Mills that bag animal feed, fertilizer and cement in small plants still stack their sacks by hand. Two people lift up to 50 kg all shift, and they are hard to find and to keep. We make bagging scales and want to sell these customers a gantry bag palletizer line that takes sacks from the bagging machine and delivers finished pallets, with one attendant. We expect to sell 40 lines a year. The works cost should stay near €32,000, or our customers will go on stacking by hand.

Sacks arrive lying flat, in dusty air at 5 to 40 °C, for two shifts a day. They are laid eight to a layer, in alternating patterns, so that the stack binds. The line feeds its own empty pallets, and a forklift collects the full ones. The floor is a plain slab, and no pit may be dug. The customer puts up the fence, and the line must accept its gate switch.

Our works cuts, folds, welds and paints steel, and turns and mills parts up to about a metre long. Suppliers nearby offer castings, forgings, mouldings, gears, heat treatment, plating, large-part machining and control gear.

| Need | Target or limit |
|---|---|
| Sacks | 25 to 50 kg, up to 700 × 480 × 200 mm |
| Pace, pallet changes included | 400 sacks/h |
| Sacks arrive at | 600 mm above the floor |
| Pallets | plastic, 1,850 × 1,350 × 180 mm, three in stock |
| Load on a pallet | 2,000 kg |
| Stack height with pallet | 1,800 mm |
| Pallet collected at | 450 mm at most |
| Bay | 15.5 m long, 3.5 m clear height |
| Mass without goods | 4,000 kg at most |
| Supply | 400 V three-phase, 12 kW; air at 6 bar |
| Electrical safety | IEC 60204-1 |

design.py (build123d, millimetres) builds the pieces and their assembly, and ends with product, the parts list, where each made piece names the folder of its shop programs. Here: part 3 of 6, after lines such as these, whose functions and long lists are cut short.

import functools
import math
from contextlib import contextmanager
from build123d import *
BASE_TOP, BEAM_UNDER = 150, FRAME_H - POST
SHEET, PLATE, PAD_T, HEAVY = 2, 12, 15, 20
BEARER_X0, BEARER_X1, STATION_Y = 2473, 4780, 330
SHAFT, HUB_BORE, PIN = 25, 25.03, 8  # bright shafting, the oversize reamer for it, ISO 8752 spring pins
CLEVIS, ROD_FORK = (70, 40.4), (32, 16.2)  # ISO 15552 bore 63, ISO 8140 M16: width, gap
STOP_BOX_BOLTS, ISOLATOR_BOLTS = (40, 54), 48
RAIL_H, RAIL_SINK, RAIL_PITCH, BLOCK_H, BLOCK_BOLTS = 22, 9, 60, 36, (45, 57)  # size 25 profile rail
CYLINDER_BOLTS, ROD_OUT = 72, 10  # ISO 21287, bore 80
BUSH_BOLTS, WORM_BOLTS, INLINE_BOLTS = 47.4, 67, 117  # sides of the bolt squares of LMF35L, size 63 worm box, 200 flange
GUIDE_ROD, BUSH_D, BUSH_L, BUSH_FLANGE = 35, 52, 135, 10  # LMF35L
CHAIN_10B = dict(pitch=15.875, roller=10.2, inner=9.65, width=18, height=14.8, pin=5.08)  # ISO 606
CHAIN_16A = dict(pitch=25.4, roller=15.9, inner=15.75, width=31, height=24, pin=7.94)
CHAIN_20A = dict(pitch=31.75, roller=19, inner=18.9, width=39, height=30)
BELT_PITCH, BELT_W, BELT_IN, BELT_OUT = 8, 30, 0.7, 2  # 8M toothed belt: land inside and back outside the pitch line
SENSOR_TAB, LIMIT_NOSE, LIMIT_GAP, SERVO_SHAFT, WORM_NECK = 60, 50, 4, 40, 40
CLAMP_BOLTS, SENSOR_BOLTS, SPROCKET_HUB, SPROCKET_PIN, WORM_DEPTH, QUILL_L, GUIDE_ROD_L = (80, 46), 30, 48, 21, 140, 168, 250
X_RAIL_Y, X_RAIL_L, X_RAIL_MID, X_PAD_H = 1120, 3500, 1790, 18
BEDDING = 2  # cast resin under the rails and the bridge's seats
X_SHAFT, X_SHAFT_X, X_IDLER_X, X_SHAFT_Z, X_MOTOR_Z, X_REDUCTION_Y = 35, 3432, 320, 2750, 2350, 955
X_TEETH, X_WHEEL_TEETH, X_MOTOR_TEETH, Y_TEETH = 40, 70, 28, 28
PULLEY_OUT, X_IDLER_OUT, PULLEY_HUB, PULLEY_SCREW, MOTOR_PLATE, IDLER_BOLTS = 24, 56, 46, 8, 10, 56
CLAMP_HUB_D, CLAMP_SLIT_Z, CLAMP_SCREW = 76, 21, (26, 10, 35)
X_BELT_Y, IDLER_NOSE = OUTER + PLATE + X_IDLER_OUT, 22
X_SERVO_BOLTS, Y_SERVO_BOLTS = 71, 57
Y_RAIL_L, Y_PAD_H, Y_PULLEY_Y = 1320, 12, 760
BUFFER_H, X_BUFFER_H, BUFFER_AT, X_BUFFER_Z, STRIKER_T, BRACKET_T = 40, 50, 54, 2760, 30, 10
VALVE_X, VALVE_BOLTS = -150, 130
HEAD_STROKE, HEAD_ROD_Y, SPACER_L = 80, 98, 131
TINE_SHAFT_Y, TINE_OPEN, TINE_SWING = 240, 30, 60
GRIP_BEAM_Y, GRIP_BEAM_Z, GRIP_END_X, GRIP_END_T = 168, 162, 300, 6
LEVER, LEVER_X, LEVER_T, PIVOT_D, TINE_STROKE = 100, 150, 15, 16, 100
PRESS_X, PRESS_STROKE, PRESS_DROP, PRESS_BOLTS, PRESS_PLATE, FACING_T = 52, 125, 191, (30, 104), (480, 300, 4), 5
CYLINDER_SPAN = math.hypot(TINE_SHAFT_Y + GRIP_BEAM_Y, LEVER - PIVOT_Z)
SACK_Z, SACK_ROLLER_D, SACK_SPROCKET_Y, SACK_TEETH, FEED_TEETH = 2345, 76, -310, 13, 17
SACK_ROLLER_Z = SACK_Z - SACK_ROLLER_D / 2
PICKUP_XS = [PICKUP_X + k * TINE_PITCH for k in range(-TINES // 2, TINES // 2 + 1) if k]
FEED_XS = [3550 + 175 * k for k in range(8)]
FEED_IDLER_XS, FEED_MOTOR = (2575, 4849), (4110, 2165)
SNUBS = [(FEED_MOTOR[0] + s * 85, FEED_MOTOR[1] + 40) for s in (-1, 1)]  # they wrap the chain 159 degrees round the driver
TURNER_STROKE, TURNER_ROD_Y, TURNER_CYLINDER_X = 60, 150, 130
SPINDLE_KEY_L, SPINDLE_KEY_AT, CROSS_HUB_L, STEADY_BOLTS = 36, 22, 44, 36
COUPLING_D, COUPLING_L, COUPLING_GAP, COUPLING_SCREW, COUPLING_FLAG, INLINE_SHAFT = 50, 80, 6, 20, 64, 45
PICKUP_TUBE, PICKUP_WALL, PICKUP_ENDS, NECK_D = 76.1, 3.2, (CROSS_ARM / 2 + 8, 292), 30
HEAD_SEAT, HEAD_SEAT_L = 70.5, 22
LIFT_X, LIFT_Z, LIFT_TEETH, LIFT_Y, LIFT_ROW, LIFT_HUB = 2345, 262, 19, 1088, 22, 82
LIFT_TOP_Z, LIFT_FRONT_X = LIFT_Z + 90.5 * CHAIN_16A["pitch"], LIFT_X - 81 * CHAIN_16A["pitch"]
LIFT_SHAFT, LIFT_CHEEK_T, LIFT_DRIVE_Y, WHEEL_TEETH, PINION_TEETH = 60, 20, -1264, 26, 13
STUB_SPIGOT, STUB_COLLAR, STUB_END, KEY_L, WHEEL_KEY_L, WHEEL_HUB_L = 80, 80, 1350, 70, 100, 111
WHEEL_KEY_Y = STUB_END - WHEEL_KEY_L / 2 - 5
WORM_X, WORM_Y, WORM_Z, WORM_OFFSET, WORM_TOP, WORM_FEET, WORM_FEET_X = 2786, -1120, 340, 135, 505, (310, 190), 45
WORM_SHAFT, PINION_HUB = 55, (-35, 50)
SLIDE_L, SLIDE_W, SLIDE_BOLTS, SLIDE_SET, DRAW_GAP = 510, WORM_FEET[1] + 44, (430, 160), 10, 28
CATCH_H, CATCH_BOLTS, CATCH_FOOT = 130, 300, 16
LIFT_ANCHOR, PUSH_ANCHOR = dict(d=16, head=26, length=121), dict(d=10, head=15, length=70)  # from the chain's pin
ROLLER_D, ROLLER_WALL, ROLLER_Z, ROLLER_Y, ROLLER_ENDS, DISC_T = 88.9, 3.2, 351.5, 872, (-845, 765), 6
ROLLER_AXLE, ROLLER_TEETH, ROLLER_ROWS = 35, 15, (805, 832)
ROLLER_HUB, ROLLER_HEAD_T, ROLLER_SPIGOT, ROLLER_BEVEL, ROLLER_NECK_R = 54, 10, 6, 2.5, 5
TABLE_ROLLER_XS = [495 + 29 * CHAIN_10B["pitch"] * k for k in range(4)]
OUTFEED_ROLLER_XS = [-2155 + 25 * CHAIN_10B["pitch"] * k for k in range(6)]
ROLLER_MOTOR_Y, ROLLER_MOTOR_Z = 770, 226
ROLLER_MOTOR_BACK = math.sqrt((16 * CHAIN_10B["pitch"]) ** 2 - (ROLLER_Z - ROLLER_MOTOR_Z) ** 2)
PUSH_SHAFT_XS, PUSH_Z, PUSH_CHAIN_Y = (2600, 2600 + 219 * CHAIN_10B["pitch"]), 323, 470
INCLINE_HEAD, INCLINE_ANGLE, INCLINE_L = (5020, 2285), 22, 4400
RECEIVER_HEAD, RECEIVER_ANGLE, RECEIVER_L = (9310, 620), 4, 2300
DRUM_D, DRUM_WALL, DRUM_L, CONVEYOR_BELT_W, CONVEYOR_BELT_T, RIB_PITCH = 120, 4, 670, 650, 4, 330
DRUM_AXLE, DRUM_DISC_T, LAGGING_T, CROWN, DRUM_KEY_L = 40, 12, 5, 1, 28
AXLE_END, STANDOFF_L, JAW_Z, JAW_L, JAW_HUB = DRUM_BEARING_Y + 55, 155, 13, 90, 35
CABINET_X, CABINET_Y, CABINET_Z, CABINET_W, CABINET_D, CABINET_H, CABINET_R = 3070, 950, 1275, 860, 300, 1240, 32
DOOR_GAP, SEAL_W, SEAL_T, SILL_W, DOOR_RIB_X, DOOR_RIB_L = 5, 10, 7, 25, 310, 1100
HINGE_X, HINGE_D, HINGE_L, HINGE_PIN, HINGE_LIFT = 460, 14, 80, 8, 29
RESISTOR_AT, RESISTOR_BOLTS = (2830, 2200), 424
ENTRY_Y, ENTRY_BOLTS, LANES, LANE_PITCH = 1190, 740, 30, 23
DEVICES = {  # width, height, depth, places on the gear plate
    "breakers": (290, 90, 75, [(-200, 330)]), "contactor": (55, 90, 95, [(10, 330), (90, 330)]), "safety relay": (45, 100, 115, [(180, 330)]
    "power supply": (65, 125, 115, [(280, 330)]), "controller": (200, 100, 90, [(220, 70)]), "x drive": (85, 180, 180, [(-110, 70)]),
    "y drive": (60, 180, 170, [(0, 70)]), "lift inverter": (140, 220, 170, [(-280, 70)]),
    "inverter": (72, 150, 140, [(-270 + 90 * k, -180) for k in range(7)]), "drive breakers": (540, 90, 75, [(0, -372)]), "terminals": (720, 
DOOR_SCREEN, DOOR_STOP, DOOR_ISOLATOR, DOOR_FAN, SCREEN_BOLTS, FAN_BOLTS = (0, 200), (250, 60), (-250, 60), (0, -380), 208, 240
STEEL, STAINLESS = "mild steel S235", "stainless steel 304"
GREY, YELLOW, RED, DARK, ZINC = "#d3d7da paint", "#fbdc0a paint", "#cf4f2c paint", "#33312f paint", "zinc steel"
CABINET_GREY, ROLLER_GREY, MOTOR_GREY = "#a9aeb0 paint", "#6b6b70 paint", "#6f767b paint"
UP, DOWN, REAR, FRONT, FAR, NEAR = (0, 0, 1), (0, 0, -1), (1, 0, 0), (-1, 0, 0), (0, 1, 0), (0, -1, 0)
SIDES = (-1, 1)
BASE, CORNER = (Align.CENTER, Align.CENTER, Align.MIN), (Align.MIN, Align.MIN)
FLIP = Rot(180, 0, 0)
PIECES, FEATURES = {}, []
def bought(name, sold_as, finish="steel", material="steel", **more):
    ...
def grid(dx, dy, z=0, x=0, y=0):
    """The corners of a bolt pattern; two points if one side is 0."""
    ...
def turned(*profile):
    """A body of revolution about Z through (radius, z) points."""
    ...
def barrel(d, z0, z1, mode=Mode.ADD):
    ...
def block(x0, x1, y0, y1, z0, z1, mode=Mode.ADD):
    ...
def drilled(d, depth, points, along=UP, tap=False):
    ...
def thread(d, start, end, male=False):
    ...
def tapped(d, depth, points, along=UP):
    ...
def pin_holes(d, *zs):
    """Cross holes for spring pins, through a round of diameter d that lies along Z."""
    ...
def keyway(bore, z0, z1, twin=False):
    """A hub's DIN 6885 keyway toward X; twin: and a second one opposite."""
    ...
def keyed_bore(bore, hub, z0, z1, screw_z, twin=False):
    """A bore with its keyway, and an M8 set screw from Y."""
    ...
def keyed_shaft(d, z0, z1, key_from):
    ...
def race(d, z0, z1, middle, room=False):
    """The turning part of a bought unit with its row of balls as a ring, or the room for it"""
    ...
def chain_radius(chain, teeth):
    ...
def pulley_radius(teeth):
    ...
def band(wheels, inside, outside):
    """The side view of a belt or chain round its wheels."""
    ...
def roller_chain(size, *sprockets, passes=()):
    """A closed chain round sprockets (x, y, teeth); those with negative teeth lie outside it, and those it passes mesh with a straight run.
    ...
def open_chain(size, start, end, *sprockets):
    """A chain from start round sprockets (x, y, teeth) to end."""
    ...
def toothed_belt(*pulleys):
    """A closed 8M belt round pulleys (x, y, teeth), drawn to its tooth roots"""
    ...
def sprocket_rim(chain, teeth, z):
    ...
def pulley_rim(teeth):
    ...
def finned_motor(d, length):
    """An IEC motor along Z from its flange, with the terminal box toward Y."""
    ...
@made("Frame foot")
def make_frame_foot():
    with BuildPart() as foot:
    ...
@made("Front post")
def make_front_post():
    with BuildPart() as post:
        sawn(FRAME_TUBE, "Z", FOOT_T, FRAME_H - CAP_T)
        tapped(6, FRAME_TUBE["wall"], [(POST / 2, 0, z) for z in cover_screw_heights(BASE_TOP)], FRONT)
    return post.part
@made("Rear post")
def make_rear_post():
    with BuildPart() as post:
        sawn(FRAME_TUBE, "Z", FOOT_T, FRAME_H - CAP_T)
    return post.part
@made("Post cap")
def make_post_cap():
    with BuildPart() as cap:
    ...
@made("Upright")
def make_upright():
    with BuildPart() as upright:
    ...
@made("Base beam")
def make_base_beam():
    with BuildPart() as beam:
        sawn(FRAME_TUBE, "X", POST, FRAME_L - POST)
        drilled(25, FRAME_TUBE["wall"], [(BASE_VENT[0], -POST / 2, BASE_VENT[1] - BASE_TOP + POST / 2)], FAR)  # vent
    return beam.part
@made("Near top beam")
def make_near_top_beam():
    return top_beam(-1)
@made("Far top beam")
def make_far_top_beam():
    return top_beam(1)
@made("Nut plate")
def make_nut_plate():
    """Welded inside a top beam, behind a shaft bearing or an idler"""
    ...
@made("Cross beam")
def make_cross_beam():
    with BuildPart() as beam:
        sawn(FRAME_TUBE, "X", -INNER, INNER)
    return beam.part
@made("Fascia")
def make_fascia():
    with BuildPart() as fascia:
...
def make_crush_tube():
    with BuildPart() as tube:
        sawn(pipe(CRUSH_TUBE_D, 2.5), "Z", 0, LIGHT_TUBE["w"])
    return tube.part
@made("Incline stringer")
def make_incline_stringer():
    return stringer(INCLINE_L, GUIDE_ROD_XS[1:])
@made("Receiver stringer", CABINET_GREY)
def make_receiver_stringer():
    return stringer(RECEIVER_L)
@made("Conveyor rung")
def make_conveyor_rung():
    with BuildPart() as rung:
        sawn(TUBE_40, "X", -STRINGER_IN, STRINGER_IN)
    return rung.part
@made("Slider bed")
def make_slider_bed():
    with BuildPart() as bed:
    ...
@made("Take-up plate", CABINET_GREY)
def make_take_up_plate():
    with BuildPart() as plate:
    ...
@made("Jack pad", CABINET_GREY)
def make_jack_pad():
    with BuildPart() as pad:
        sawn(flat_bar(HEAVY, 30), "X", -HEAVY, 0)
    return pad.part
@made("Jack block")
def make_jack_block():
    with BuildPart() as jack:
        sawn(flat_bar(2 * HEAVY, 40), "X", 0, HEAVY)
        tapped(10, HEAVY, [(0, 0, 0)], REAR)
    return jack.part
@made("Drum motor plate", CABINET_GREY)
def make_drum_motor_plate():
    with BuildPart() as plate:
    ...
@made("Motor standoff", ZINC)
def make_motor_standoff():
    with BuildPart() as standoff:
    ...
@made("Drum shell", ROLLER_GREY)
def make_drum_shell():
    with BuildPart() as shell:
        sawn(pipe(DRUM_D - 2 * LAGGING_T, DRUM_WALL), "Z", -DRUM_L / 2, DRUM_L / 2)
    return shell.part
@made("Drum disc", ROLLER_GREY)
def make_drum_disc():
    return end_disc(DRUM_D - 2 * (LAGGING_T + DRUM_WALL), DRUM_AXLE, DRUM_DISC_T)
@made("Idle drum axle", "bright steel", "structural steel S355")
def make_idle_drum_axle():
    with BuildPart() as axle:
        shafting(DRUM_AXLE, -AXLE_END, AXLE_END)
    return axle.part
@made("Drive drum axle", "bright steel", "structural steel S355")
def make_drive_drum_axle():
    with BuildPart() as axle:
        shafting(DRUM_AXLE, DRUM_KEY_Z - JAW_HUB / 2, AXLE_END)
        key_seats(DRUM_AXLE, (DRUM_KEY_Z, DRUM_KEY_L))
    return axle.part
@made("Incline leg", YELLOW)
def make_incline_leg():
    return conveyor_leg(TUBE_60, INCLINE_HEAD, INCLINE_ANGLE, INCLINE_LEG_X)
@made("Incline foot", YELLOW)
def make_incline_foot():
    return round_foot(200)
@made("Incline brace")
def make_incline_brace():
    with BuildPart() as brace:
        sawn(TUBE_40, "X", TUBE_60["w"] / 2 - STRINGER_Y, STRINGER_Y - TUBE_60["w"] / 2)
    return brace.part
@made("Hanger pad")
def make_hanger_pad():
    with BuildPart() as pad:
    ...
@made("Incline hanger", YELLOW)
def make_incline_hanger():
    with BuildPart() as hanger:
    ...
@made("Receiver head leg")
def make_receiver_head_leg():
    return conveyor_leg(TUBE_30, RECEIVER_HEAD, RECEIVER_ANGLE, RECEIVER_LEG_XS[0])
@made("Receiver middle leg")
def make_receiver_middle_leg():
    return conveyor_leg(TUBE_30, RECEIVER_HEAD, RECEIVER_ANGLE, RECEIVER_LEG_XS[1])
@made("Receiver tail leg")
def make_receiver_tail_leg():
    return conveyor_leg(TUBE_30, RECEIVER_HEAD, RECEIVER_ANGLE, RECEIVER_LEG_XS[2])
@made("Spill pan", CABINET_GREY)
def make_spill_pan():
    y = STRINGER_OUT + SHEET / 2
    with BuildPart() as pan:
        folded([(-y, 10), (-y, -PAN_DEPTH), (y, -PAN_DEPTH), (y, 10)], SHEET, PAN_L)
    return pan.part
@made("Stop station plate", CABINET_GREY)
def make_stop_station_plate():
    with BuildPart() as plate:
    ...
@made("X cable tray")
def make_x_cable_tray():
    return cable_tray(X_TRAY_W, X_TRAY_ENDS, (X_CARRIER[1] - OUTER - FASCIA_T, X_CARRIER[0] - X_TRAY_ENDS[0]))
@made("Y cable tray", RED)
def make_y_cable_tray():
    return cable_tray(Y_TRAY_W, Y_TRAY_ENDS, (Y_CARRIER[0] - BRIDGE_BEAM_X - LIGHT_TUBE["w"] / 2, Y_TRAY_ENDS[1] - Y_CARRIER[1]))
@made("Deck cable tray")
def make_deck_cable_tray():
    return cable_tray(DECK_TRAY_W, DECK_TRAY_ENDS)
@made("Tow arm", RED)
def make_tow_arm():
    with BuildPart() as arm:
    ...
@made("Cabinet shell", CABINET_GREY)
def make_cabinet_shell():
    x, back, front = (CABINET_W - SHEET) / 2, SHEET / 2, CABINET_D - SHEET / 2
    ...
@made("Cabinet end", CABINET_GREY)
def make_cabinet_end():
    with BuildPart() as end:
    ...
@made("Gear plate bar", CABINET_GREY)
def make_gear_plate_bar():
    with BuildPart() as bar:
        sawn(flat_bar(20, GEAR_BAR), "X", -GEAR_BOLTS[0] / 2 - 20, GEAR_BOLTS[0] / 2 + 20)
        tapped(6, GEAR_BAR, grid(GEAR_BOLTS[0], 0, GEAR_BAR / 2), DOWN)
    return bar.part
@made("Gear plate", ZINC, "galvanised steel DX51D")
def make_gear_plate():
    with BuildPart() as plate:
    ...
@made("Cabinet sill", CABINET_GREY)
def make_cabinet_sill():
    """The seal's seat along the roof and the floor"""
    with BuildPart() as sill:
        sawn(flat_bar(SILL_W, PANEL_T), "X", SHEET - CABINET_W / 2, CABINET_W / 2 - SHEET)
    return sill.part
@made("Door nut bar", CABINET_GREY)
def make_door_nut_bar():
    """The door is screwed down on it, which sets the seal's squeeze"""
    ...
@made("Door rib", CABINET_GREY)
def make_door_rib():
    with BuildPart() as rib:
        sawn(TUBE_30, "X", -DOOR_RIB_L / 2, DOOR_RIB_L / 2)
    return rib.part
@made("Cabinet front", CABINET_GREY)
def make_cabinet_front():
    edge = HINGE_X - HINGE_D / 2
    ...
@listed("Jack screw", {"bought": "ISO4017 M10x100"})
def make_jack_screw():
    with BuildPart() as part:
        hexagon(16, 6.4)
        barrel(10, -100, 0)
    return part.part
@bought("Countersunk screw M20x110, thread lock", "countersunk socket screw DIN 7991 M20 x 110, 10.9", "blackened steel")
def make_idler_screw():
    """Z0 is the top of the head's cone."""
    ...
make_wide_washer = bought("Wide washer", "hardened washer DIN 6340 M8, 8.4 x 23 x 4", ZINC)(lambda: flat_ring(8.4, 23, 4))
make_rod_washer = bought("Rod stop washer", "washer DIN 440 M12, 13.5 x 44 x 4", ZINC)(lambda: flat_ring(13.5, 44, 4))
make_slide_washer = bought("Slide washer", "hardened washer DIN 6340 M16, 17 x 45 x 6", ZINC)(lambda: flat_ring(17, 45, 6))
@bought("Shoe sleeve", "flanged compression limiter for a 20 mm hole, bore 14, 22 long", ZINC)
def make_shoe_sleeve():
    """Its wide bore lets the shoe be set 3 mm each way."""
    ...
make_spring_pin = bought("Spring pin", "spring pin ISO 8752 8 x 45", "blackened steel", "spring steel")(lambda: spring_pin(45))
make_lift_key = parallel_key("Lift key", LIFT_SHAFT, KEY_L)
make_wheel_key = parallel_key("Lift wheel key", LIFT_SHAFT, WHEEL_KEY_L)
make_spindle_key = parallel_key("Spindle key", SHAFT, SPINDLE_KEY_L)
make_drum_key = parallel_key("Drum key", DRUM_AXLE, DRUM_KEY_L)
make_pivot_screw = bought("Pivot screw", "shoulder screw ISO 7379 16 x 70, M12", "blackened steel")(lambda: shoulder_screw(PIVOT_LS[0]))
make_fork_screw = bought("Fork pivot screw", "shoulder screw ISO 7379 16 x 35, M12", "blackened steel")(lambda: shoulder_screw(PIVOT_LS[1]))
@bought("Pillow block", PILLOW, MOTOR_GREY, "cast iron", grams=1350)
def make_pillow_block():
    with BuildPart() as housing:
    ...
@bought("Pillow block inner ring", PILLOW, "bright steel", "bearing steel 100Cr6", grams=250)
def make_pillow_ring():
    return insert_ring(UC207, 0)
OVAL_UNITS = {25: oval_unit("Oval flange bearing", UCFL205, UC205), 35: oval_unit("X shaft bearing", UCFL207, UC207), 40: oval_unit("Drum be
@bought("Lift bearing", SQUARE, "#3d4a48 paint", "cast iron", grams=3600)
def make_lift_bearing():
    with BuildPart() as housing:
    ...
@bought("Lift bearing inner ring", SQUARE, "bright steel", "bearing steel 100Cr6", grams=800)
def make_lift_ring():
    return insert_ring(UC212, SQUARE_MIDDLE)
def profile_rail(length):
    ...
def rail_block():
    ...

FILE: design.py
X_RAIL, Y_RAIL = (f"profile rail and carriage 25, flanged, {length} long, 26.5 kN" for length in (X_RAIL_L, Y_RAIL_L))
make_x_rail = bought("X rail", X_RAIL, "blackened steel", "bearing steel", grams=11200)(lambda: profile_rail(X_RAIL_L))
make_y_rail = bought("Y rail", Y_RAIL, "blackened steel", "bearing steel", grams=4240)(lambda: profile_rail(Y_RAIL_L))
make_x_block = bought("X rail block", X_RAIL, "ground steel", "bearing steel", grams=590)(rail_block)
make_y_block = bought("Y rail block", Y_RAIL, "ground steel", "bearing steel", grams=590)(rail_block)


def bedding(length, width, hole, points):
    """Cast under a rail or seat that is held aligned on a straightedge; it takes up the weldment's errors"""
    with BuildPart() as resin:
        Box(length, width, BEDDING, align=BASE)
        drilled(hole, BEDDING, points)
    return resin.part


RESIN = "steel-filled epoxy resin for bedding machine guides, poured"
make_x_bedding = bought("X rail bedding", f"{RESIN}, 0.21 l", "grey plastic", "epoxy resin", grams=380)(lambda: bedding(X_RAIL_L, 30, 7, rail_holes(X_RAIL_L, 0)))
make_y_bedding = bought("Y rail bedding", f"{RESIN}, 0.08 l", "grey plastic", "epoxy resin", grams=140)(lambda: bedding(Y_RAIL_L, 30, 7, rail_holes(Y_RAIL_L, 0)))
make_seat_bedding = bought("Seat bedding", f"{RESIN}, 0.012 l", "grey plastic", "epoxy resin", grams=21)(lambda: bedding(80, 75, 9, grid(*BLOCK_BOLTS)))


@bought("Spindle bush", "flanged bush for turning and sliding, bronze with graphite plugs, 25 x 40 x 112", "bronze", "phosphor bronze")
def make_spindle_bush():
    with BuildPart() as bush:
        barrel(62, 0, 8)
        barrel(40, 0, 112)
        barrel(SHAFT + 0.06, 0, 112, Mode.SUBTRACT)
        drilled(5.5, 8, grid(STEADY_BOLTS, STEADY_BOLTS))
    return bush.part


@bought("Ball bush", "flanged linear ball bush LMF35L, 35 x 52 x 135", "bright steel", "bearing steel", grams=1070)
def make_ball_bush():
    with BuildPart() as bush:
        barrel(82, 0, BUSH_FLANGE)
        barrel(BUSH_D, BUSH_FLANGE - BUSH_L, 0)
        barrel(GUIDE_ROD + 0.06, BUSH_FLANGE - BUSH_L, BUSH_FLANGE, Mode.SUBTRACT)
        drilled(6.6, BUSH_FLANGE, grid(BUSH_BOLTS, BUSH_BOLTS))
    return bush.part


@bought("Guide rod", "hardened and ground linear shaft 35 h6 x 250, both ends tapped M12", "chrome", "hardened shaft steel")
def make_guide_rod():
    with BuildPart() as rod:
        barrel(GUIDE_ROD, 0, GUIDE_ROD_L)
        chamfer(rod.edges().filter_by(GeomType.CIRCLE), 1)
        tapped(12, 24, [(0, 0, 0)])
        tapped(12, 24, [(0, 0, GUIDE_ROD_L)], DOWN)
    return rod.part


def stud_buffer(size, stud):
    with BuildPart() as buffer:
        barrel(size, 0, size)
        barrel(stud, -BRACKET_T, 0)
        thread(stud, (0, 0, 0), (0, 0, -BRACKET_T), male=True)
    return buffer.part


make_buffer = bought("Buffer", "polyurethane rubber buffer 40 x 40 with one stud M8 x 10", "black rubber", "rubber", grams=75)(lambda: stud_buffer(BUFFER_H, 8))
make_bridge_buffer = bought("Bridge buffer", "polyurethane rubber buffer 50 x 50 with one stud M10 x 10", "black rubber", "rubber", grams=140)(lambda: stud_buffer(X_BUFFER_H, 10))


# ======== Bought: belts, chains and their wheels
# The pusher shafts are longer than the mill's table: they take cross pins for keys, and their wheels are ordered cross-drilled
def pulley(teeth, keyed=False):
    with BuildPart() as wheel:
        pulley_rim(teeth)
        if keyed:
            keyed_bore(20, 2 * pulley_radius(teeth), -20, 20, PULLEY_SCREW)
        else:
            (x, seat, z), rim = CLAMP_SCREW, CLAMP_HUB_D / 2
            barrel(CLAMP_HUB_D, 0, PULLEY_HUB)
            barrel(X_SHAFT, -20, PULLEY_HUB, Mode.SUBTRACT)
            block(0, rim, -1, 1, CLAMP_SLIT_Z, PULLEY_HUB, Mode.SUBTRACT)  # the clamping hub's two slits
            block(0, rim + 1, -rim - 1, rim + 1, CLAMP_SLIT_Z, CLAMP_SLIT_Z + 2, Mode.SUBTRACT)
            drilled(17, rim, [CLAMP_SCREW], FAR)
            drilled(11, seat, [CLAMP_SCREW], NEAR)
            tapped(10, 31, [(x, -1, z)], NEAR)
    return wheel.part


def idler_pulley(teeth):
    with BuildPart() as wheel:
        pulley_rim(teeth)
        race(36, -20, 20, 0, room=True)
    return wheel.part


def idler_pulley_ring(out):
    with BuildPart() as ring:
        race(36, -out, IDLER_NOSE, 0)
        barrel(12.2, -out, IDLER_NOSE, Mode.SUBTRACT)
    return ring.part


def sprocket(teeth, keyed=False):
    """10B teeth, and a hub toward Z."""
    with BuildPart() as wheel:
        sprocket_rim(CHAIN_10B, teeth, 0)
        barrel(SPROCKET_HUB, -5, SPROCKET_PIN + 10)
        if keyed:
            keyed_bore(SHAFT, SPROCKET_HUB, -40, 40, SPROCKET_PIN)
        else:
            barrel(HUB_BORE, -40, 40, Mode.SUBTRACT)
            pin_holes(SPROCKET_HUB, SPROCKET_PIN)
    return wheel.part


@bought("Roller sprocket", "weld-in twin sprocket head 10B-1, 15 teeth, for roller tube 88.9 x 3.2, bore 35", material="structural steel S355")
def make_roller_sprocket():
    """Its bevelled shoulder is butt-welded to the tube, and its outer face is welded to the axle, close to the bearing"""
    tube_end, outer_row = ROLLER_ROWS[0] - ROLLER_ENDS[1], ROLLER_ROWS[0] - ROLLER_ROWS[1]
    face, neck, nose = outer_row - 5, tube_end - ROLLER_HEAD_T, tube_end + ROLLER_SPIGOT
    hub, spigot, rim = ROLLER_HUB / 2, ROLLER_D / 2 - ROLLER_WALL - 0.1, ROLLER_D / 2
    with BuildPart() as head:
        turned((0, face), (hub, face), (hub, neck), (rim, neck), (rim, tube_end - ROLLER_BEVEL), (rim - ROLLER_BEVEL, tube_end), (spigot, tube_end), (spigot, nose), (0, nose))
        fillet(head.edges().filter_by(GeomType.CIRCLE).filter_by_position(Axis.Z, neck - 1, neck + 1).sort_by(SortBy.RADIUS)[0], ROLLER_NECK_R)
        for z in (0, outer_row):
            sprocket_rim(CHAIN_10B, ROLLER_TEETH, z)
        barrel(ROLLER_AXLE + 0.03, face, nose, Mode.SUBTRACT)
    return head.part


def lift_sprocket(rows, keyed=False):
    with BuildPart() as wheel:
        for z in rows:
            sprocket_rim(CHAIN_16A, LIFT_TEETH, z)
        half = LIFT_HUB / 2 - (0 if keyed else 2)
        barrel(100, -half, half)
        if keyed:
            keyed_bore(LIFT_SHAFT, 100, -half, half, 0)
        else:
            race(52, -half, half, 0, room=True)
    return wheel.part


def lift_idler_ring():
    with BuildPart() as ring:
        race(52, -LIFT_HUB / 2, LIFT_HUB / 2, 0)
        barrel(20.2, -LIFT_HUB / 2, LIFT_HUB / 2, Mode.SUBTRACT)
    return ring.part


def heavy_sprocket(teeth, bore, hub, ends, twin=False):
    with BuildPart() as wheel:
        sprocket_rim(CHAIN_20A, teeth, 0)
        barrel(hub, *ends)
        keyed_bore(bore, hub, *ends, 35, twin)
    return wheel.part


CATCH = "speed-tripped safety catch for a hoist shaft, bore 60 with two keyways, 2200 N m, trips above 24 rpm, with NC switch"


@bought("Safety catch", CATCH, MOTOR_GREY, "cast iron", grams=16000)
def make_safety_catch():
    """It is to lock the lift shaft if the drive chain, a wheel or the worm box lets go, but it is too weak for a falling table: a stronger one must still be chosen"""
    with BuildPart() as case:
        barrel(220, -40, 40)
        block(-90, 90, -CATCH_H, 0, -30, 30)
        block(-CATCH_BOLTS / 2 - 20, CATCH_BOLTS / 2 + 20, -CATCH_H, CATCH_FOOT - CATCH_H, -40, 40)
        block(-130, -100, -25, 25, -20, 20)  # switch
        race(100, -40, 40, 0, room=True)
        drilled(18, CATCH_FOOT, grid(CATCH_BOLTS, 0, y=-CATCH_H), FAR)
    return case.part


@bought("Safety catch rotor", CATCH)
def make_catch_rotor():
    ends = STUB_END - WHEEL_HUB_L - WHEEL_KEY_Y, STUB_END - WHEEL_KEY_Y
    with BuildPart() as rotor:
        race(100, *ends, 0)
        barrel(LIFT_SHAFT, *ends, Mode.SUBTRACT)
        keyway(LIFT_SHAFT, *ends, twin=True)
    return rotor.part


X_IDLER, Y_IDLER = (f"idler timing pulley 8M, {n} teeth, 30 mm belt, with sealed ball bearings" for n in (X_TEETH, Y_TEETH))
HEAD_IDLER = "twin idler sprocket 16A-1, 19 teeth, with two ball bearings 6208"
FRONT_IDLER = "idler sprocket 16A-1, 19 teeth, with two ball bearings 6208"
FEED_IDLER = "idler sprocket 10B-1, 13 teeth, with ball bearing and tapped stud"
BLACK = "blackened steel"
make_x_pulley = bought("X pulley", "timing pulley 8M, 40 teeth, 30 mm belt, clamping hub, bore 35", BLACK)(lambda: pulley(X_TEETH))
make_x_wheel = bought("X reduction pulley", "timing pulley 8M, 70 teeth, 30 mm belt, clamping hub, bore 35", BLACK, "cast iron", grams=4600)(lambda: pulley(X_WHEEL_TEETH))
make_x_motor_pulley = bought("X motor pulley", "timing pulley 8M, 28 teeth, 30 mm belt, bore 20, keyway", BLACK)(lambda: pulley(X_MOTOR_TEETH, True))
make_y_pulley = bought("Y pulley", "aluminium timing pulley 8M, 28 teeth, 30 mm belt, bore 20, keyway", "aluminium", "aluminium")(lambda: pulley(Y_TEETH, True))
make_x_idler = bought("X idler pulley", X_IDLER, BLACK)(lambda: idler_pulley(X_TEETH))
make_x_idler_ring = bought("X idler inner ring", X_IDLER, BLACK)(lambda: idler_pulley_ring(X_IDLER_OUT))
make_y_idler = bought("Y idler pulley", Y_IDLER, "aluminium", "aluminium")(lambda: idler_pulley(Y_TEETH))
make_y_idler_ring = bought("Y idler inner ring", Y_IDLER)(lambda: idler_pulley_ring(PULLEY_OUT))
make_motor_sprocket = bought("Motor sprocket", "sprocket 10B-1, 15 teeth, hub 48, bore 25 with keyway and set screw")(lambda: sprocket(ROLLER_TEETH, keyed=True))
make_feed_sprocket = bought("Feed drive sprocket", "sprocket 10B-1, 17 teeth, bore 25, keyway 8")(lambda: sprocket(FEED_TEETH, keyed=True))
make_pusher_sprocket = bought("Pusher sprocket", "sprocket 10B-1, 15 teeth, bore 25")(lambda: sprocket(ROLLER_TEETH))
make_lift_sprocket = bought("Lift sprocket", "twin sprocket 16A-1, 19 teeth, bore 60, keyway 18", BLACK)(lambda: lift_sprocket((-LIFT_ROW, LIFT_ROW), True))
make_head_idler = bought("Head sprocket", HEAD_IDLER, BLACK)(lambda: lift_sprocket((-LIFT_ROW, LIFT_ROW)))
make_head_idler_ring = bought("Head sprocket inner ring", HEAD_IDLER)(lift_idler_ring)
make_front_idler = bought("Front sprocket", FRONT_IDLER, BLACK)(lambda: lift_sprocket((LIFT_ROW,)))
make_front_idler_ring = bought("Front sprocket inner ring", FRONT_IDLER)(lift_idler_ring)
make_lift_wheel = bought("Lift chain wheel", "sprocket 20A-1, 26 teeth, bore 60, two keyways 18", "#5d5450 paint")(
    lambda: heavy_sprocket(WHEEL_TEETH, LIFT_SHAFT, 100, (STUB_END + LIFT_DRIVE_Y - WHEEL_HUB_L, STUB_END + LIFT_DRIVE_Y), twin=True))
make_lift_pinion = bought("Lift drive sprocket", "sprocket 20A-1, 13 teeth, bore 55, keyway 16", BLACK)(lambda: heavy_sprocket(PINION_TEETH, WORM_SHAFT, 95, PINION_HUB))


@bought("Feed idler sprocket", FEED_IDLER)
def make_feed_idler():
    with BuildPart() as wheel:
        sprocket_rim(CHAIN_10B, SACK_TEETH, 0)
        barrel(42, -8, 8)
        race(22, -8, 8, 0, room=True)
    return wheel.part


@bought("Feed idler inner ring", FEED_IDLER)
def make_feed_idler_ring():
    with BuildPart() as ring:
        race(22, -STATION_Y - SACK_SPROCKET_Y, 10, 0)
        tapped(10, 24, [(0, 0, -STATION_Y - SACK_SPROCKET_Y)])
    return ring.part


def belt(name, finish, *pulleys):
    return bought(name, "timing belt 8M, 8 mm pitch, 30 wide, steel cords", finish, "rubber", flexible=True)(lambda: toothed_belt(*pulleys))


def chain(name, sold_as, size, *sprockets, passes=()):
    return bought(name, f"roller chain {sold_as}", BLACK)(lambda: roller_chain(size, *sprockets, passes=passes))


make_x_belt = belt("X belt", "#ecebe6 plastic", (X_IDLER_X, X_SHAFT_Z, X_TEETH), (X_SHAFT_X, X_SHAFT_Z, X_TEETH))
make_reduction_belt = belt("X reduction belt", "black rubber", (X_SHAFT_X, X_MOTOR_Z, X_MOTOR_TEETH), (X_SHAFT_X, X_SHAFT_Z, X_WHEEL_TEETH))
make_y_belt = belt("Y belt", "#ecebe6 plastic", (-Y_PULLEY_Y, Y_PULLEY_Z, Y_TEETH), (Y_PULLEY_Y, Y_PULLEY_Z, Y_TEETH))
make_lift_drive_chain = chain("Lift drive chain", "20AH-1, heavy series, 111 kN, 48 pitches", CHAIN_20A, (LIFT_X, LIFT_Z, WHEEL_TEETH), (WORM_X, WORM_Z, PINION_TEETH))
make_table_chain = chain("Table roller chain", "10B-1, 73 pitches with offset link", CHAIN_10B, (0, 0, ROLLER_TEETH), (TABLE_ROLLER_XS[1] - TABLE_ROLLER_XS[0], 0, ROLLER_TEETH))
make_outfeed_chain = chain("Outfeed roller chain", "10B-1, 65 pitches with offset link", CHAIN_10B, (0, 0, ROLLER_TEETH), (OUTFEED_ROLLER_XS[1] - OUTFEED_ROLLER_XS[0], 0, ROLLER_TEETH))
make_motor_chain = chain("Roller motor chain", "10B-1, 47 pitches with offset link", CHAIN_10B, (0, 0, ROLLER_TEETH), (-ROLLER_MOTOR_BACK, ROLLER_MOTOR_Z - ROLLER_Z, ROLLER_TEETH))
make_feed_chain = chain("Feed chain", "10B-1, 309 pitches with offset link", CHAIN_10B, (FEED_IDLER_XS[0], FEED_IDLER_Z, SACK_TEETH), (*SNUBS[0], -SACK_TEETH), (*FEED_MOTOR, FEED_TEETH),
                        (*SNUBS[1], -SACK_TEETH), (FEED_IDLER_XS[1], FEED_IDLER_Z, SACK_TEETH), passes=[(x, SACK_ROLLER_Z, SACK_TEETH) for x in PICKUP_XS + FEED_XS])
LIFT_RADIUS, PUSH_RADIUS = chain_radius(CHAIN_16A, LIFT_TEETH), chain_radius(CHAIN_10B, ROLLER_TEETH)
LIFT_WHEELS = [(x, z, LIFT_TEETH) for x, z in ((LIFT_X, LIFT_Z), (LIFT_X, LIFT_TOP_Z), (LIFT_FRONT_X, LIFT_TOP_Z))]
LOW_STRAND = (LIFT_X - LIFT_RADIUS, LIFT_Z + CHAIN_16A["pitch"])
REAR_STRAND, FRONT_STRAND = ((x - LIFT_RADIUS, LIFT_TOP_Z - 4.5 * CHAIN_16A["pitch"]) for x in (LIFT_X, LIFT_FRONT_X))
PUSH_STRANDS = [(x - s * 3 * CHAIN_10B["pitch"], PUSH_Z + PUSH_RADIUS) for s, x in zip(SIDES, PUSH_SHAFT_XS)]


@bought("Rear lift chain", "roller chain 16A-1, 55.6 kN, 187 pitches", BLACK)
def make_rear_chain():
    """From the table's rear corner under the drive sprocket, over the head sprocket and down to the same corner."""
    return open_chain(CHAIN_16A, LOW_STRAND, REAR_STRAND, *LIFT_WHEELS[:2])


@bought("Front lift chain", "roller chain 16A-1, 55.6 kN, 277 pitches", BLACK)
def make_front_chain():
    """From the table's rear corner under the drive sprocket, over two head sprockets and down to its front corner."""
    return open_chain(CHAIN_16A, LOW_STRAND, FRONT_STRAND, *LIFT_WHEELS)


@bought("Pusher chain", "roller chain 10B-1, 438 pitches with offset link", BLACK)
def make_pusher_chain():
    return open_chain(CHAIN_10B, *PUSH_STRANDS, *[(x, PUSH_Z, ROLLER_TEETH) for x in PUSH_SHAFT_XS])


@bought("Belt clamp", "toothed clamp plate for 8M belt, 30 wide", "aluminium", "aluminium")
def make_belt_clamp():
    with BuildPart() as clamp:
        block(-50, 50, -31, 31, 0, 14)
        block(-50, 50, -BELT_W / 2 - 0.5, BELT_W / 2 + 0.5, 0, BELT_IN + BELT_OUT, Mode.SUBTRACT)
        drilled(6.6, 14, grid(*CLAMP_BOLTS))
    return clamp.part


def chain_anchor(size, d, head, length):
    """An eye on a threaded shank along Z, with the connecting link that pins the chain to it."""
    with BuildPart() as anchor:
        with BuildSketch(Plane.XZ):
            Circle(size["height"] / 2)
            Rectangle(size["height"], head, align=(Align.CENTER, Align.MIN))
        extrude(amount=size["inner"] / 2, both=True)
        barrel(d, head, length)
        thread(d, (0, 0, head), (0, 0, length), male=True)
        for s in SIDES:
            with BuildSketch(Plane.XZ.offset(s * size["inner"] / 2)):
                SlotCenterPoint((0, -size["pitch"] / 2), (0, 0), 0.9 * size["height"])
            extrude(amount=s * 0.6 * size["pin"])
        with Locations(*[Pos(0, 0, z) * Rot(90, 0, 0) for z in (0, -size["pitch"])]):
            Cylinder(size["pin"] / 2, size["width"])
    return anchor.part


make_lift_anchor = bought("Lift chain anchor", "chain anchor bolt M16, class 8.8, with connecting link for roller chain 16A-1", BLACK)(lambda: chain_anchor(CHAIN_16A, **LIFT_ANCHOR))
make_pusher_anchor = bought("Pusher chain anchor", "chain anchor bolt M10, class 8.8, with connecting link for roller chain 10B-1", BLACK)(lambda: chain_anchor(CHAIN_10B, **PUSH_ANCHOR))


@bought("Drum lagging", "rubber lagging for a conveyor drum 110 x 670, 5 thick, crowned 1 mm", "black rubber", "rubber")
def make_drum_lagging():
    r, z = DRUM_D / 2, DRUM_L / 2
    with BuildPart() as lagging:
        turned((r - LAGGING_T, -z), (r - CROWN, -z), (r, -z / 2), (r, z / 2), (r - CROWN, z), (r - LAGGING_T, z))
    return lagging.part


@bought("Jaw coupling", "elastic jaw coupling size 28, steel hubs, 160 N m, bores 25 and 40 with keyways", BLACK)
def make_jaw_coupling():
    with BuildPart() as coupling:
        barrel(61, JAW_HUB, JAW_L - JAW_HUB)
        for bore, z in ((SHAFT, 0), (DRUM_AXLE, JAW_L - JAW_HUB)):
            barrel(65, z, z + JAW_HUB)
            keyed_bore(bore, 65, z, z + JAW_HUB, z + JAW_HUB / 2)
    return coupling.part


def conveyor_belt(length, ribs):
    """As it runs, stretched by 0.3%."""
    back = DRUM_D / 2 + CONVEYOR_BELT_T
    with BuildPart() as web:
        extrude(band([(0, 0, DRUM_D / 2), (length, 0, DRUM_D / 2)], 0, CONVEYOR_BELT_T), amount=CONVEYOR_BELT_W / 2, both=True)
        if ribs:
            with Locations((length / 2, 0)):
                with GridLocations(RIB_PITCH, 2 * back, length // RIB_PITCH, 2):
                    Box(10, 7, CONVEYOR_BELT_W - 60)
    return web.part


make_incline_belt = bought("Incline belt", "conveyor belt, ribbed PVC, 650 x 4, 9160 round, laced", "#23251a plastic", "rubber", flexible=True)(lambda: conveyor_belt(INCLINE_L, True))
make_receiver_belt = bought("Receiver belt", "conveyor belt, PVC, 650 x 4, 4975 round, laced", "#23251a plastic", "rubber", flexible=True)(lambda: conveyor_belt(RECEIVER_L, False))


def sprocket_head():
    barrel(48, SACK_SPROCKET_Y - 12, -PICKUP_ENDS[1])
    sprocket_rim(CHAIN_10B, SACK_TEETH, SACK_SPROCKET_Y)


def sack_roller_axle(*bearings):
    with BuildPart() as axle:
        for z in bearings:
            race(20, -STATION_Y, STATION_Y, z)
        for s in SIDES:
            tapped(10, 24, [(0, 0, s * STATION_Y)], (0, 0, -s))
    return axle.part


FEED_ROLLER = "conveyor roller 76 x 3 x 660, ball bearings, sprocket 10B-1 with 13 teeth, axle 20 tapped M10"
ROLLER_KIT = "conveyor roller heads with ball bearings and knurled spigots 70.5 for 76.1 tube, sprocket 10B-1 with 13 teeth, axle 20 x 660 tapped M10"
ROLLER_BEARINGS, HEAD_SPIGOT = (SACK_SPROCKET_Y, STATION_Y - 25), HEAD_SEAT + 0.06


@bought("Feed roller", FEED_ROLLER, BLACK, grams=4300)
def make_feed_roller():
    with BuildPart() as roller:
        barrel(SACK_ROLLER_D, -PICKUP_ENDS[1], STATION_Y - 6)
        sprocket_head()
        for z in ROLLER_BEARINGS:
            race(20, -STATION_Y, STATION_Y, z, room=True)
    return roller.part


@bought("Pickup sprocket head", ROLLER_KIT, BLACK, grams=650)
def make_pickup_sprocket_head():
    with BuildPart() as head:
        barrel(HEAD_SPIGOT, -PICKUP_ENDS[1], 20 - PICKUP_ENDS[1])
        barrel(SACK_ROLLER_D, -PICKUP_ENDS[1] - 3, -PICKUP_ENDS[1])
        sprocket_head()
        race(20, -STATION_Y, 0, SACK_SPROCKET_Y, room=True)
    return head.part


@bought("Pickup bearing head", ROLLER_KIT, BLACK, grams=450)
def make_pickup_bearing_head():
    with BuildPart() as head:
        barrel(HEAD_SPIGOT, PICKUP_ENDS[1] - 20, PICKUP_ENDS[1])
        barrel(SACK_ROLLER_D, PICKUP_ENDS[1], STATION_Y - 6)
        barrel(20.1, 0, STATION_Y, Mode.SUBTRACT)
    return head.part


make_feed_axle = bought("Feed roller axle", FEED_ROLLER, grams=1600)(lambda: sack_roller_axle(*ROLLER_BEARINGS))
make_pickup_axle = bought("Pickup roller axle", ROLLER_KIT, grams=1600)(lambda: sack_roller_axle(SACK_SPROCKET_Y))


# ======== Bought: motors and cylinders
def planetary_reducer(size, pilot, bolts, d):
    with BuildPart() as reducer:
        with BuildSketch():
            RectangleRounded(size, size, 10)
        extrude(amount=-size)
        barrel(pilot, 0, 3)
        race(20, -40, 3, -20, room=True)
        tapped(d, 16, grid(bolts, bolts), DOWN)
    return reducer.part


def servo_motor(size, length):
    with BuildPart() as motor:
        block(-size / 2, size / 2, -size / 2, size / 2, -size - length, -size)
        chamfer(motor.edges().filter_by(Axis.Z), 0.14 * size)
        barrel(0.8 * size, -size - length - 35, -size - length)  # encoder
        block(-13, 13, 0, size / 2 + 20, -size - length + 15, -size - length + 45)  # power and encoder sockets
        block(-11, 11, 0, size / 2 + 12, -size - length - 30, -size - length - 6)
    return motor.part


def output_shaft(d, length, key_from):
    with BuildPart() as shaft:
        race(d, -40, 0, -20)
        keyed_shaft(d, 0, length, key_from)
    return shaft.part


X_SERVO = "AC servo motor 1.5 kW, 3000 rpm, 400 V 4.5 A, absolute encoder, spring brake, with planetary reducer 4:1, 18 N m at its output"
Y_SERVO = "AC servo motor 0.75 kW, 3000 rpm, 400 V 2.8 A, absolute encoder, spring brake, with planetary reducer 10:1, 22 N m at its output"
make_x_reducer = bought("X reducer", X_SERVO, MOTOR_GREY, "aluminium", grams=4200)(lambda: planetary_reducer(100, 80, X_SERVO_BOLTS, 8))
make_x_servo = bought("X servo motor", X_SERVO, "#2a2624 paint", "aluminium", grams=5900)(lambda: servo_motor(100, 170))
make_x_output = bought("X servo shaft", X_SERVO)(lambda: output_shaft(20, SERVO_SHAFT, 9))
make_y_reducer = bought("Y reducer", Y_SERVO, "aluminium", "aluminium", grams=2400)(lambda: planetary_reducer(80, 50, Y_SERVO_BOLTS, 6))
make_y_servo = bought("Y servo motor", Y_SERVO, "#2a2624 paint", "aluminium", grams=3500)(lambda: servo_motor(80, 140))
make_y_output = bought("Y servo shaft", Y_SERVO)(lambda: output_shaft(20, SERVO_SHAFT, 9))


def worm_case(hand):
    """Size 63 worm box, its face on Z = 0; the motor points along X."""
    with BuildPart() as case:
        barrel(118, -30, 0)
        barrel(132, -WORM_DEPTH, -30)
        with Locations((0, -hand * 63, -85)):
            Box(160, 70, 80)
        add(Plane((80, -hand * 63, -85), x_dir=NEAR, z_dir=REAR) * finned_motor(150, 250))
    return case.part


def worm_gearmotor(hand=1, hollow=False):
    with BuildPart() as case:
        add(worm_case(hand))
        if hollow:
            race(45, -WORM_DEPTH, 0, -85, room=True)
        else:
            race(SHAFT, -40, 0, -20, room=True)
        tapped(8, 16, grid(WORM_BOLTS, WORM_BOLTS), DOWN)
    return case.part


def flanged_worm_gearmotor():
    with BuildPart() as case:
        add(Pos(0, 0, -WORM_NECK) * worm_case(1))
        barrel(100, -WORM_NECK, 0)
        output_flange()
    return case.part


def output_flange():
    barrel(200, -17, 0)
    barrel(110, 0, 4)
    race(SHAFT, -40, 4, -20, room=True)
    drilled(11, 17, grid(INLINE_BOLTS, INLINE_BOLTS), DOWN)


def hollow_output():
    with BuildPart() as quill:
        race(45, -QUILL_L, -2, -85)
        barrel(60, -QUILL_L, 22 - QUILL_L)  # shrink disc
        with Locations((0, 0, -QUILL_L)):
            with PolarLocations(22, 7):
                Cylinder(4, 7)
        barrel(SHAFT, -QUILL_L, 0, Mode.SUBTRACT)
    return quill.part


def inline_gearmotor():
    with BuildPart() as case:
        barrel(130, -85, -17)
        add(Pos(0, 0, -85) * FLIP * finned_motor(145, 320))
        output_flange()
    return case.part


def gearmotor(name, sold_as, finish, grams, case, shaft):
    return bought(f"{name} gearmotor", sold_as, finish, "aluminium", grams=grams)(case), bought(f"{name} gearmotor shaft", sold_as)(shaft)


WORM = "worm gearmotor size 63, induction motor 0.75 kW, 1400 rpm, 400 V 2 A, gearbox "
make_roller_motor, make_roller_output = gearmotor("Roller", WORM + "30:1, 115 N m", MOTOR_GREY, 16000, worm_gearmotor, lambda: output_shaft(SHAFT, 70, 18))
make_feed_motor, make_feed_output = gearmotor("Feed", WORM + "15:1, 64 N m", CABINET_GREY, 16000, worm_gearmotor, lambda: output_shaft(SHAFT, 70, 18))
make_receiver_motor, make_receiver_output = gearmotor("Receiver", WORM + "20:1, 82 N m, output flange 200", MOTOR_GREY, 17000, flanged_worm_gearmotor, lambda: output_shaft(SHAFT, INLINE_SHAFT, 8))
make_pusher_motor, make_pusher_output = gearmotor("Pusher", WORM + "30:1, 115 N m, hollow shaft with shrink disc clamp, encoder", "#33443c paint", 15500, lambda: worm_gearmotor(-1, True), hollow_output)
make_turner_motor, make_turner_output = gearmotor("Turner", "in-line gearmotor, induction motor 0.75 kW, 1400 rpm, 400 V 2 A, gearbox 43:1, 190 N m, brake 7.5 N m, encoder", MOTOR_GREY, 24000,
                                                  inline_gearmotor, lambda: output_shaft(SHAFT, INLINE_SHAFT, 8))
make_incline_motor, make_incline_output = gearmotor("Incline", "in-line gearmotor, induction motor 1.1 kW, 1400 rpm, 400 V 2.7 A, gearbox 17:1, 112 N m, brake 15 N m", "#24425c paint", 26000,
                                                    inline_gearmotor, lambda: output_shaft(SHAFT, INLINE_SHAFT, 8))
LIFT_DRIVE = "worm gearmotor size 135, induction motor 4 kW, 1440 rpm, 400 V 8.5 A, gearbox 50:1, 990 N m, shaft 55 on taper roller bearings, spring brake 40 N m, encoder"


@bought("Lift worm box", LIFT_DRIVE, "#3a5048 paint", "cast iron", grams=80000)
def make_lift_worm_box():
    floor, top = BASE_TOP + LIFT_CHEEK_T + HEAVY - WORM_Z, WORM_TOP - WORM_Z
    with BuildPart() as case:
        with BuildSketch() as outline:
            Polygon((-90, floor), (WORM_OFFSET + 55, floor), (WORM_OFFSET + 55, top - 15), (-55, top - 15), (-125, 70), (-125, -80), align=None)
            fillet(outline.vertices().filter_by(lambda v: v.Y > floor + 1), 30)
        extrude(amount=72, both=True)
        with Locations((WORM_FEET_X, floor + 12.5, 0)):
            Box(WORM_FEET[0] + 50, 25, SLIDE_W)
        barrel(160, -90, 90)  # bearing covers
        with PolarLocations(64, 6):
            Cylinder(8, 194)
        with PolarLocations(98, 3, 45, 270):
            Box(50, 10, 166)  # ribs
        with Locations(Pos(WORM_OFFSET, top, 0) * Rot(90, 0, 0)):
            Cylinder(92, 18, align=BASE)
        race(WORM_SHAFT, 50, 90, 70, room=True)
        drilled(18, 25, [(x, floor, z) for x, z, _ in grid(*WORM_FEET, x=WORM_FEET_X)], FAR)
    return case.part


@bought("Lift motor", LIFT_DRIVE, MOTOR_GREY, "cast iron", grams=50000)
def make_lift_motor():
    with BuildPart() as motor:
        add(Plane((WORM_OFFSET, WORM_TOP - WORM_Z, 0), x_dir=FRONT, z_dir=FAR) * finned_motor(190, 465))
        with Locations(Pos(WORM_OFFSET, WORM_TOP - WORM_Z + 180) * Rot(0, -36, 0)):
            Box(50, 90, 97, align=BASE)  # rating plate
    return motor.part


@bought("Lift worm box shaft", LIFT_DRIVE)
def make_lift_output():
    end = WORM_Y - LIFT_DRIVE_Y + PINION_HUB[1]
    with BuildPart() as shaft:
        add(Pos(0, 0, 90) * output_shaft(WORM_SHAFT, end - 90, 15))
        tapped(16, 32, [(0, 0, end)], DOWN)
    return shaft.part


def compact_cylinder(stroke):
    with BuildPart() as case:
        with BuildSketch():
            RectangleRounded(95.5, 95.5, 10)
            with PolarLocations(47, 4):
                Rectangle(8, 6, mode=Mode.SUBTRACT)  # reed switch grooves
        extrude(amount=-54 - stroke)
        barrel(80, -39 - stroke, -15, Mode.SUBTRACT)
        barrel(20.1, -15, 0, Mode.SUBTRACT)
        tapped(10, 15, grid(CYLINDER_BOLTS, CYLINDER_BOLTS), DOWN)
    return case.part


def compact_rod(stroke):
    """Drawn fully out."""
    with BuildPart() as rod:
        barrel(79.9, -39, -15)
        barrel(20, -15, ROD_OUT + stroke)
        tapped(12, 20, [(0, 0, ROD_OUT + stroke)], DOWN)
    return rod.part


HEAD_LIFTER, TURNER_LIFTER = (f"compact air cylinder 80 x {s}, inside thread M12, self-adjusting air cushions for 8 J, reed switches, pilot check valve, 2827 N pull at 6 bar" for s in (HEAD_STROKE, TURNER_STROKE))
TINE_CYLINDER = "ISO air cylinder 63 x 100 with rear clevis, rod fork, reed switches and pilot check valves, 1870 N at 6 bar"
make_head_cylinder = bought("Head cylinder", HEAD_LIFTER, "anodised aluminium", "aluminium", grams=1500)(lambda: compact_cylinder(HEAD_STROKE))
make_head_piston = bought("Head cylinder rod", HEAD_LIFTER, "chrome", grams=600)(lambda: compact_rod(HEAD_STROKE))
make_turner_cylinder = bought("Turner cylinder", TURNER_LIFTER, "anodised aluminium", "aluminium", grams=1300)(lambda: compact_cylinder(TURNER_STROKE))
make_turner_piston = bought("Turner cylinder rod", TURNER_LIFTER, "chrome", grams=520)(lambda: compact_rod(TURNER_STROKE))


PRESS_CYLINDER = f"guided air cylinder 40 x {PRESS_STROKE} with two guide rods and tool plate, reed switches, 754 N at 6 bar"


@bought("Press cylinder", PRESS_CYLINDER, "anodised aluminium", "aluminium", grams=2300)
def make_press_cylinder():
    low = -PRESS_STROKE - 44
    with BuildPart() as case:
        block(-27, 27, -60, 60, low, 0)
        barrel(40, low + 10, -14, Mode.SUBTRACT)
        barrel(16.1, low, -14, Mode.SUBTRACT)
        drilled(20.1, -low, grid(0, 86, low))
        tapped(8, 20, grid(*PRESS_BOLTS), DOWN)
    return case.part


@bought("Press cylinder rod", PRESS_CYLINDER, "chrome", grams=1600)
def make_press_piston():
    with BuildPart() as rod:
        block(-22, 22, -59, 59, -PRESS_DROP, PLATE - PRESS_DROP)
        barrel(16, -PRESS_DROP, -14)
        barrel(39.9, -34, -14)
        with GridLocations(0, 86, 1, 2):
            barrel(20, -PRESS_DROP, -4)
        tapped(8, PLATE, grid(*PRESS_BOLTS, -PRESS_DROP))
    return rod.part


def clevis(x, root, depth, width, gap):
    """A fork round a pivot along Z at x; its root and the floor of its gap lie root and depth further along X."""
    block(*sorted((x, x + root)), -16, 16, -width / 2, width / 2)
    with Locations((x, 0)):
        barrel(32, -width / 2, width / 2)
    block(x - depth, x + depth, -17, 17, -gap / 2, gap / 2, Mode.SUBTRACT)
    drilled(PIVOT_D, width, [(x, 0, -width / 2)])


@bought("Tine cylinder", TINE_CYLINDER, "anodised aluminium", "aluminium", grams=1950)
def make_tine_cylinder():
    with BuildPart() as case:
        clevis(0, 32, 21, *CLEVIS)
        for x0, x1, side in ((32, 72, 75), (72, 213, 71), (213, 253, 75)):
            with BuildSketch(Plane.YZ.offset(x0)):
                RectangleRounded(side, side, 9)
            extrude(amount=x1 - x0)
        with Locations(Rot(0, 90, 0)):
            barrel(45, 253, 280)
            barrel(63, 72, 213, Mode.SUBTRACT)
            barrel(20.1, 213, 280, Mode.SUBTRACT)
    return case.part

@bought("Tine cylinder rod", TINE_CYLINDER, "chrome", grams=1000)
def make_tine_piston():
    start = 72 + TINE_STROKE / 2 + CYLINDER_SPAN - TINE_SHAFT_Y - GRIP_BEAM_Y
    with BuildPart() as rod:
        with Locations(Rot(0, 90, 0)):
            barrel(62.9, start, start + 141 - TINE_STROKE)
            barrel(20, start, CYLINDER_SPAN - 50)
        clevis(CYLINDER_SPAN, -64, 32, *ROD_FORK)
    return rod.part


# ======== Bought: controls
def device(kind):
    """A cabinet unit on a foot with two screw holes, with its display and terminal slots."""
    width, height, depth, _ = DEVICES[kind]
    with BuildPart() as unit:
        Box(width, height + 28, 4, align=BASE)
        Box(width, height, depth, align=BASE)
        block(-0.35 * width, 0.35 * width, 0.1 * height, 0.35 * height, depth - 2, depth, Mode.SUBTRACT)
        with Locations((0, -height / 2, depth - 12)):
            with GridLocations(14, 0, width // 16, 1):
                Box(8, 16, 24, mode=Mode.SUBTRACT)  # terminals
        drilled(4.5, 4, grid(0, height + 16))
    return unit.part


CONTROLS = {kind: bought(name, sold_as, finish, "PC V0", grams=grams)(functools.partial(device, kind)) for kind, name, sold_as, finish, grams in (
    ("breakers", "Breaker row", "row of circuit breakers 400 V, 40 A main, on DIN rail", "white plastic", 2100),
    ("drive breakers", "Drive breaker row", "row of ten three-pole circuit breakers 400 V on a 63 A busbar: one 20 A, nine 10 A, on DIN rail", "white plastic", 3800),
    ("contactor", "Contactor", "contactor 400 V 40 A, coil 24 V DC", "grey plastic", 850),
    ("safety relay", "Safety relay", "safety relay 24 V DC, two channels, instant and 0.5 s delayed contacts", "#e8c51a plastic", 300),
    ("power supply", "Power supply", "power supply 400 V to 24 V DC 10 A", "grey plastic", 1000),
    ("controller", "Controller", "programmable controller 24 V DC, 32 inputs, 24 outputs, fieldbus", "black plastic", 900),
    ("x drive", "X servo drive", "servo drive 400 V 1.5 kW, 14 A peak, safe torque off", "black plastic", 1800),
    ("y drive", "Y servo drive", "servo drive 400 V 0.75 kW, 9 A peak, safe torque off", "black plastic", 1300),
    ("lift inverter", "Lift inverter", "inverter 400 V 5.5 kW 13 A, heat sink with fan, brake chopper, brake output, safe torque off", "black plastic", 3200),
    ("inverter", "Conveyor inverter", "inverter 400 V 1.5 kW 3.8 A, heat sink with fan, brake output, safe torque off", "grey plastic", 1100),
    ("terminals", "Terminal rail", "terminal blocks 4 mm2, shrouded 10 mm2 for the supply, with earth blocks, on DIN rail", "grey plastic", 1500))}


def flanged_box(width, height, depth, bolts, hole):
    with BuildPart() as case:
        Box(bolts + 14, min(height, 40), 6, align=BASE)
        with BuildSketch():
            RectangleRounded(width, height, 6)
        extrude(amount=depth)
        drilled(hole, 6, grid(bolts, 0))
    return case.part


@bought("Valve block", "valve block with three pneumatic solenoid valves 5/2, G1/4, 24 V DC, and sensor inputs", "aluminium", "aluminium", grams=950)
def make_valve_block():
    with BuildPart() as valves:
        add(flanged_box(108, 70, 26, VALVE_BOLTS, 5.5))
        with Locations((0, 0, 26)):
            with GridLocations(32, 0, 3, 1):
                Box(26, 100, 35, align=BASE)
    return valves.part


@bought("Braking resistor", "braking resistor 100 ohm 1500 W in a perforated steel guard, with thermal switch", ZINC, grams=4500)
def make_braking_resistor():
    with BuildPart() as resistor:
        add(flanged_box(400, 150, 95, RESISTOR_BOLTS, 6))
        with Locations((0, 0, 95)):
            with GridLocations(20, 0, 18, 1):
                Box(8, 120, 8, mode=Mode.SUBTRACT)
    return resistor.part


@bought("Earth stud", "weld stud M6 x 10 with a wide flange, copper-plated", "copper", STEEL)
def make_earth_stud():
    with BuildPart() as stud:
        barrel(13, 0, 3)
        barrel(6, 3, 13)
        thread(6, (0, 0, 3), (0, 0, 13), male=True)
    return stud.part


@bought("Earth lug", "crimp ring terminal M6, bare, 4-6 mm2", "tin", "copper", grams=2)
def make_earth_lug():
    with BuildPart() as lug:
        barrel(12, 0, 1)
        block(0, 19, -2.5, 2.5, 0, 1)
        with Locations(Pos(0, 0, 3) * Rot(0, 90, 0)):
            barrel(5.6, 13, 19)
        barrel(6.4, 0, 1, Mode.SUBTRACT)
    return lug.part


def hinge_half(side):
    """The lower half (-1) has the pin."""
    with BuildPart() as half:
        barrel(HINGE_D, *sorted((0, side * HINGE_L / 2)))
        fillet(half.edges().filter_by(GeomType.CIRCLE).sort_by(Axis.Z)[side > 0], 5)
        if side < 0:
            barrel(HINGE_PIN, 0, HINGE_LIFT)
            block(-3, 3, 0, HINGE_D / 2, 5 - HINGE_L / 2, 0)  # welding edge
        else:
            block(-HINGE_D / 2, 0, -3, 3, 0, HINGE_L / 2 - 5)
            barrel(HINGE_PIN + 0.2, 0, HINGE_LIFT + 1, Mode.SUBTRACT)
    return half.part


DOOR_HINGE = "weld-on lift-off hinge 14 x 80, steel, plain shoulder"
make_hinge_pin = bought("Door hinge lower half", DOOR_HINGE, CABINET_GREY, STEEL)(lambda: hinge_half(-1))
make_hinge_socket = bought("Door hinge upper half", DOOR_HINGE, CABINET_GREY, STEEL)(lambda: hinge_half(1))


@bought("Air service unit", "air filter, regulator and dump valve G1/2, 6 bar, 24 V DC", "#9c2f22 paint", "aluminium", grams=1300)
def make_air_unit():
    with BuildPart() as unit:
        block(-23, 23, -20, 20, 0, 6)
        block(-40, 40, 20, 160, 0, 55)
        with Locations((0, 55), (0, 125)):
            barrel(56, 55, 110)
        drilled(4.5, 6, grid(SENSOR_BOLTS, 0))
    return unit.part


def sensor(nose):
    with BuildPart() as case:
        block(-20, 20, -20, 20, 0, 6)
        block(-10, 10, -20, 45, 0, 34)
        with Locations((0, 28)):
            barrel(18, 34, nose)
        drilled(4.5, 6, grid(SENSOR_BOLTS, 0))
    return case.part


make_photocell = bought("Photocell", "diffuse photoelectric sensor 24 V DC, range set up to 1 m, M12 plug", "black plastic", "PBT", grams=60)(lambda: sensor(40))
make_limit_sensor = bought("Limit sensor", "inductive proximity sensor 24 V DC, 12 mm range, M12 plug", "black plastic", "PBT", grams=70)(lambda: sensor(LIMIT_NOSE))


@bought("Stop station", "steel junction box 300 x 260 x 140 with emergency stop button, 2 NC", CABINET_GREY, grams=4200)
def make_stop_station():
    with BuildPart() as station:
        add(flanged_box(300, 260, 140, 324, 6.6))
        with Locations(Pos(0, 130, 70) * Rot(-90, 0, 0)):
            barrel(29, 0, 20)
            barrel(40, 20, 39)
    return station.part

def panel_device(head):
    with BuildPart() as button:
        barrel(29.5, 0, 11)
        barrel(22, -SHEET, 20)
        barrel(head, 20, 39)
        fillet(button.edges().group_by(Axis.Z)[-1], 6)
        barrel(22, -12, 0)
    FEATURES[-1]["threads"].append({"male": True, "d": 22, "pitch": 1.5, "from": (0, 0, 0), "to": (0, 0, -12)})
    return button.part


def contact_block():
    with BuildPart() as contacts:
        block(-20, 20, -20, 20, -47, -SHEET)
        barrel(22, -14, 0, Mode.SUBTRACT)
    FEATURES[-1]["threads"].append({"male": False, "d": 22, "pitch": 1.5, "from": (0, 0, -SHEET), "to": (0, 0, -14)})
    return contacts.part


STOP_BUTTON, ISOLATOR = "emergency stop button 22 mm, 40 mm head, twist release, 2 NC contacts, 24 V", "isolator switch 400 V 40 A, three poles, shrouded terminals, lockable handle, four-hole door mounting"
make_stop_button = bought("Emergency stop button", STOP_BUTTON, "#c0281e plastic", "PA6", grams=40)(lambda: panel_device(40))
make_stop_contacts = bought("Stop contacts", STOP_BUTTON, "black plastic", "PA6", grams=40)(contact_block)
STOP_BOX = "emergency stop button, 2 NC, in a sealed box IP65 with outside screw channels and cable gland"


@bought("Isolator knob", ISOLATOR, "black plastic", "PA6", grams=60)
def make_isolator_knob():
    with BuildPart() as knob:
        block(-32, 32, -32, 32, 0, 8)
        barrel(50, 8, 22)
        block(-7, 7, -24, 24, 22, 39)
        barrel(22, -SHEET, 0)
        drilled(4.5, 8, grid(ISOLATOR_BOLTS, ISOLATOR_BOLTS))
    return knob.part


@bought("Isolator switch", ISOLATOR, "grey plastic", "PA6", grams=180)
def make_isolator():
    with BuildPart() as switch:
        block(-32, 32, -32, 32, -55, -SHEET)
        tapped(4, 10, grid(ISOLATOR_BOLTS, ISOLATOR_BOLTS, -SHEET), DOWN)
    return switch.part


@bought("Stop box", STOP_BOX, "#e8c51a plastic", "PC V0", grams=130)
def make_stop_box():
    with BuildPart() as case:
        with BuildSketch():
            RectangleRounded(68, 68, 5)
        extrude(amount=53)
        with Locations(*grid(*STOP_BOX_BOLTS, 53)):
            CounterBoreHole(2.25, 4.5, 48, 53)
        barrel(22.3, 30, 53, Mode.SUBTRACT)
        barrel(30, 30, 50, Mode.SUBTRACT)
    return case.part


@bought("Stop box button", STOP_BOX, "#c0281e plastic", "PA6", grams=40)
def make_stop_box_button():
    with BuildPart() as button:
        barrel(29, 44, 50)  # fixing ring
        barrel(22, 50, 53)
        barrel(29.5, 53, 73)
        barrel(40, 73, 92)
        fillet(button.edges().group_by(Axis.Z)[-1], 6)
    return button.part


@bought("Touch screen", "touch screen 7 inch, 24 V DC", "black plastic", "PC V0", grams=600)
def make_touch_screen():
    with BuildPart() as screen:
        block(-112, 112, -76, 76, 0, 6)
        block(-95, 95, -68, 68, -32, 0)
        block(-77, 77, -44, 44, 5, 6, Mode.SUBTRACT)
        drilled(4.5, 6, grid(SCREEN_BOLTS, 0))
    return screen.part


def filter_grille(depth):
    Box(FAN_BOLTS + 16, FAN_BOLTS + 16, 6, align=BASE)
    block(-109, 109, -109, 109, -depth, 60)
    barrel(200, -depth, 50, Mode.SUBTRACT)
    with Locations((0, 0, 50)):
        with GridLocations(0, 16, 1, 12):
            Box(196, 10, 10, align=BASE, mode=Mode.SUBTRACT)  # louvres
    drilled(4.5, 6, grid(FAN_BOLTS, FAN_BOLTS))


@bought("Filter fan", "filter fan 24 V DC 18 W, 230 m3/h, IP54, for a 223 mm cut-out", "grey plastic", "ABS V0", grams=1700)
def make_filter_fan():
    with BuildPart() as fan:
        filter_grille(30)
        barrel(70, -30, 50)
    return fan.part


@bought("Outlet filter", "outlet grille with filter mat, IP54, for a 223 mm cut-out", "grey plastic", "ABS V0", grams=600)
def make_outlet_filter():
    with BuildPart() as grille:
        filter_grille(10)
    return grille.part


@bought("Door seal", "self-adhesive EPDM foam sealing strip 10 x 7, 4.2 m", "black rubber", "foam")
def make_door_seal():
    """Drawn free; the door squeezes it to the gap."""
    width, height = CABINET_W + 8, CABINET_H - SILL_W - SEAL_W
    with BuildPart() as seal:
        with BuildSketch():
            Rectangle(width + 2 * SEAL_W, height + 2 * SEAL_W)
            Rectangle(width, height, mode=Mode.SUBTRACT)
        extrude(amount=-SEAL_T)
    return seal.part


LANE_XS = [(k - (LANES - 1) / 2) * LANE_PITCH for k in range(LANES)]
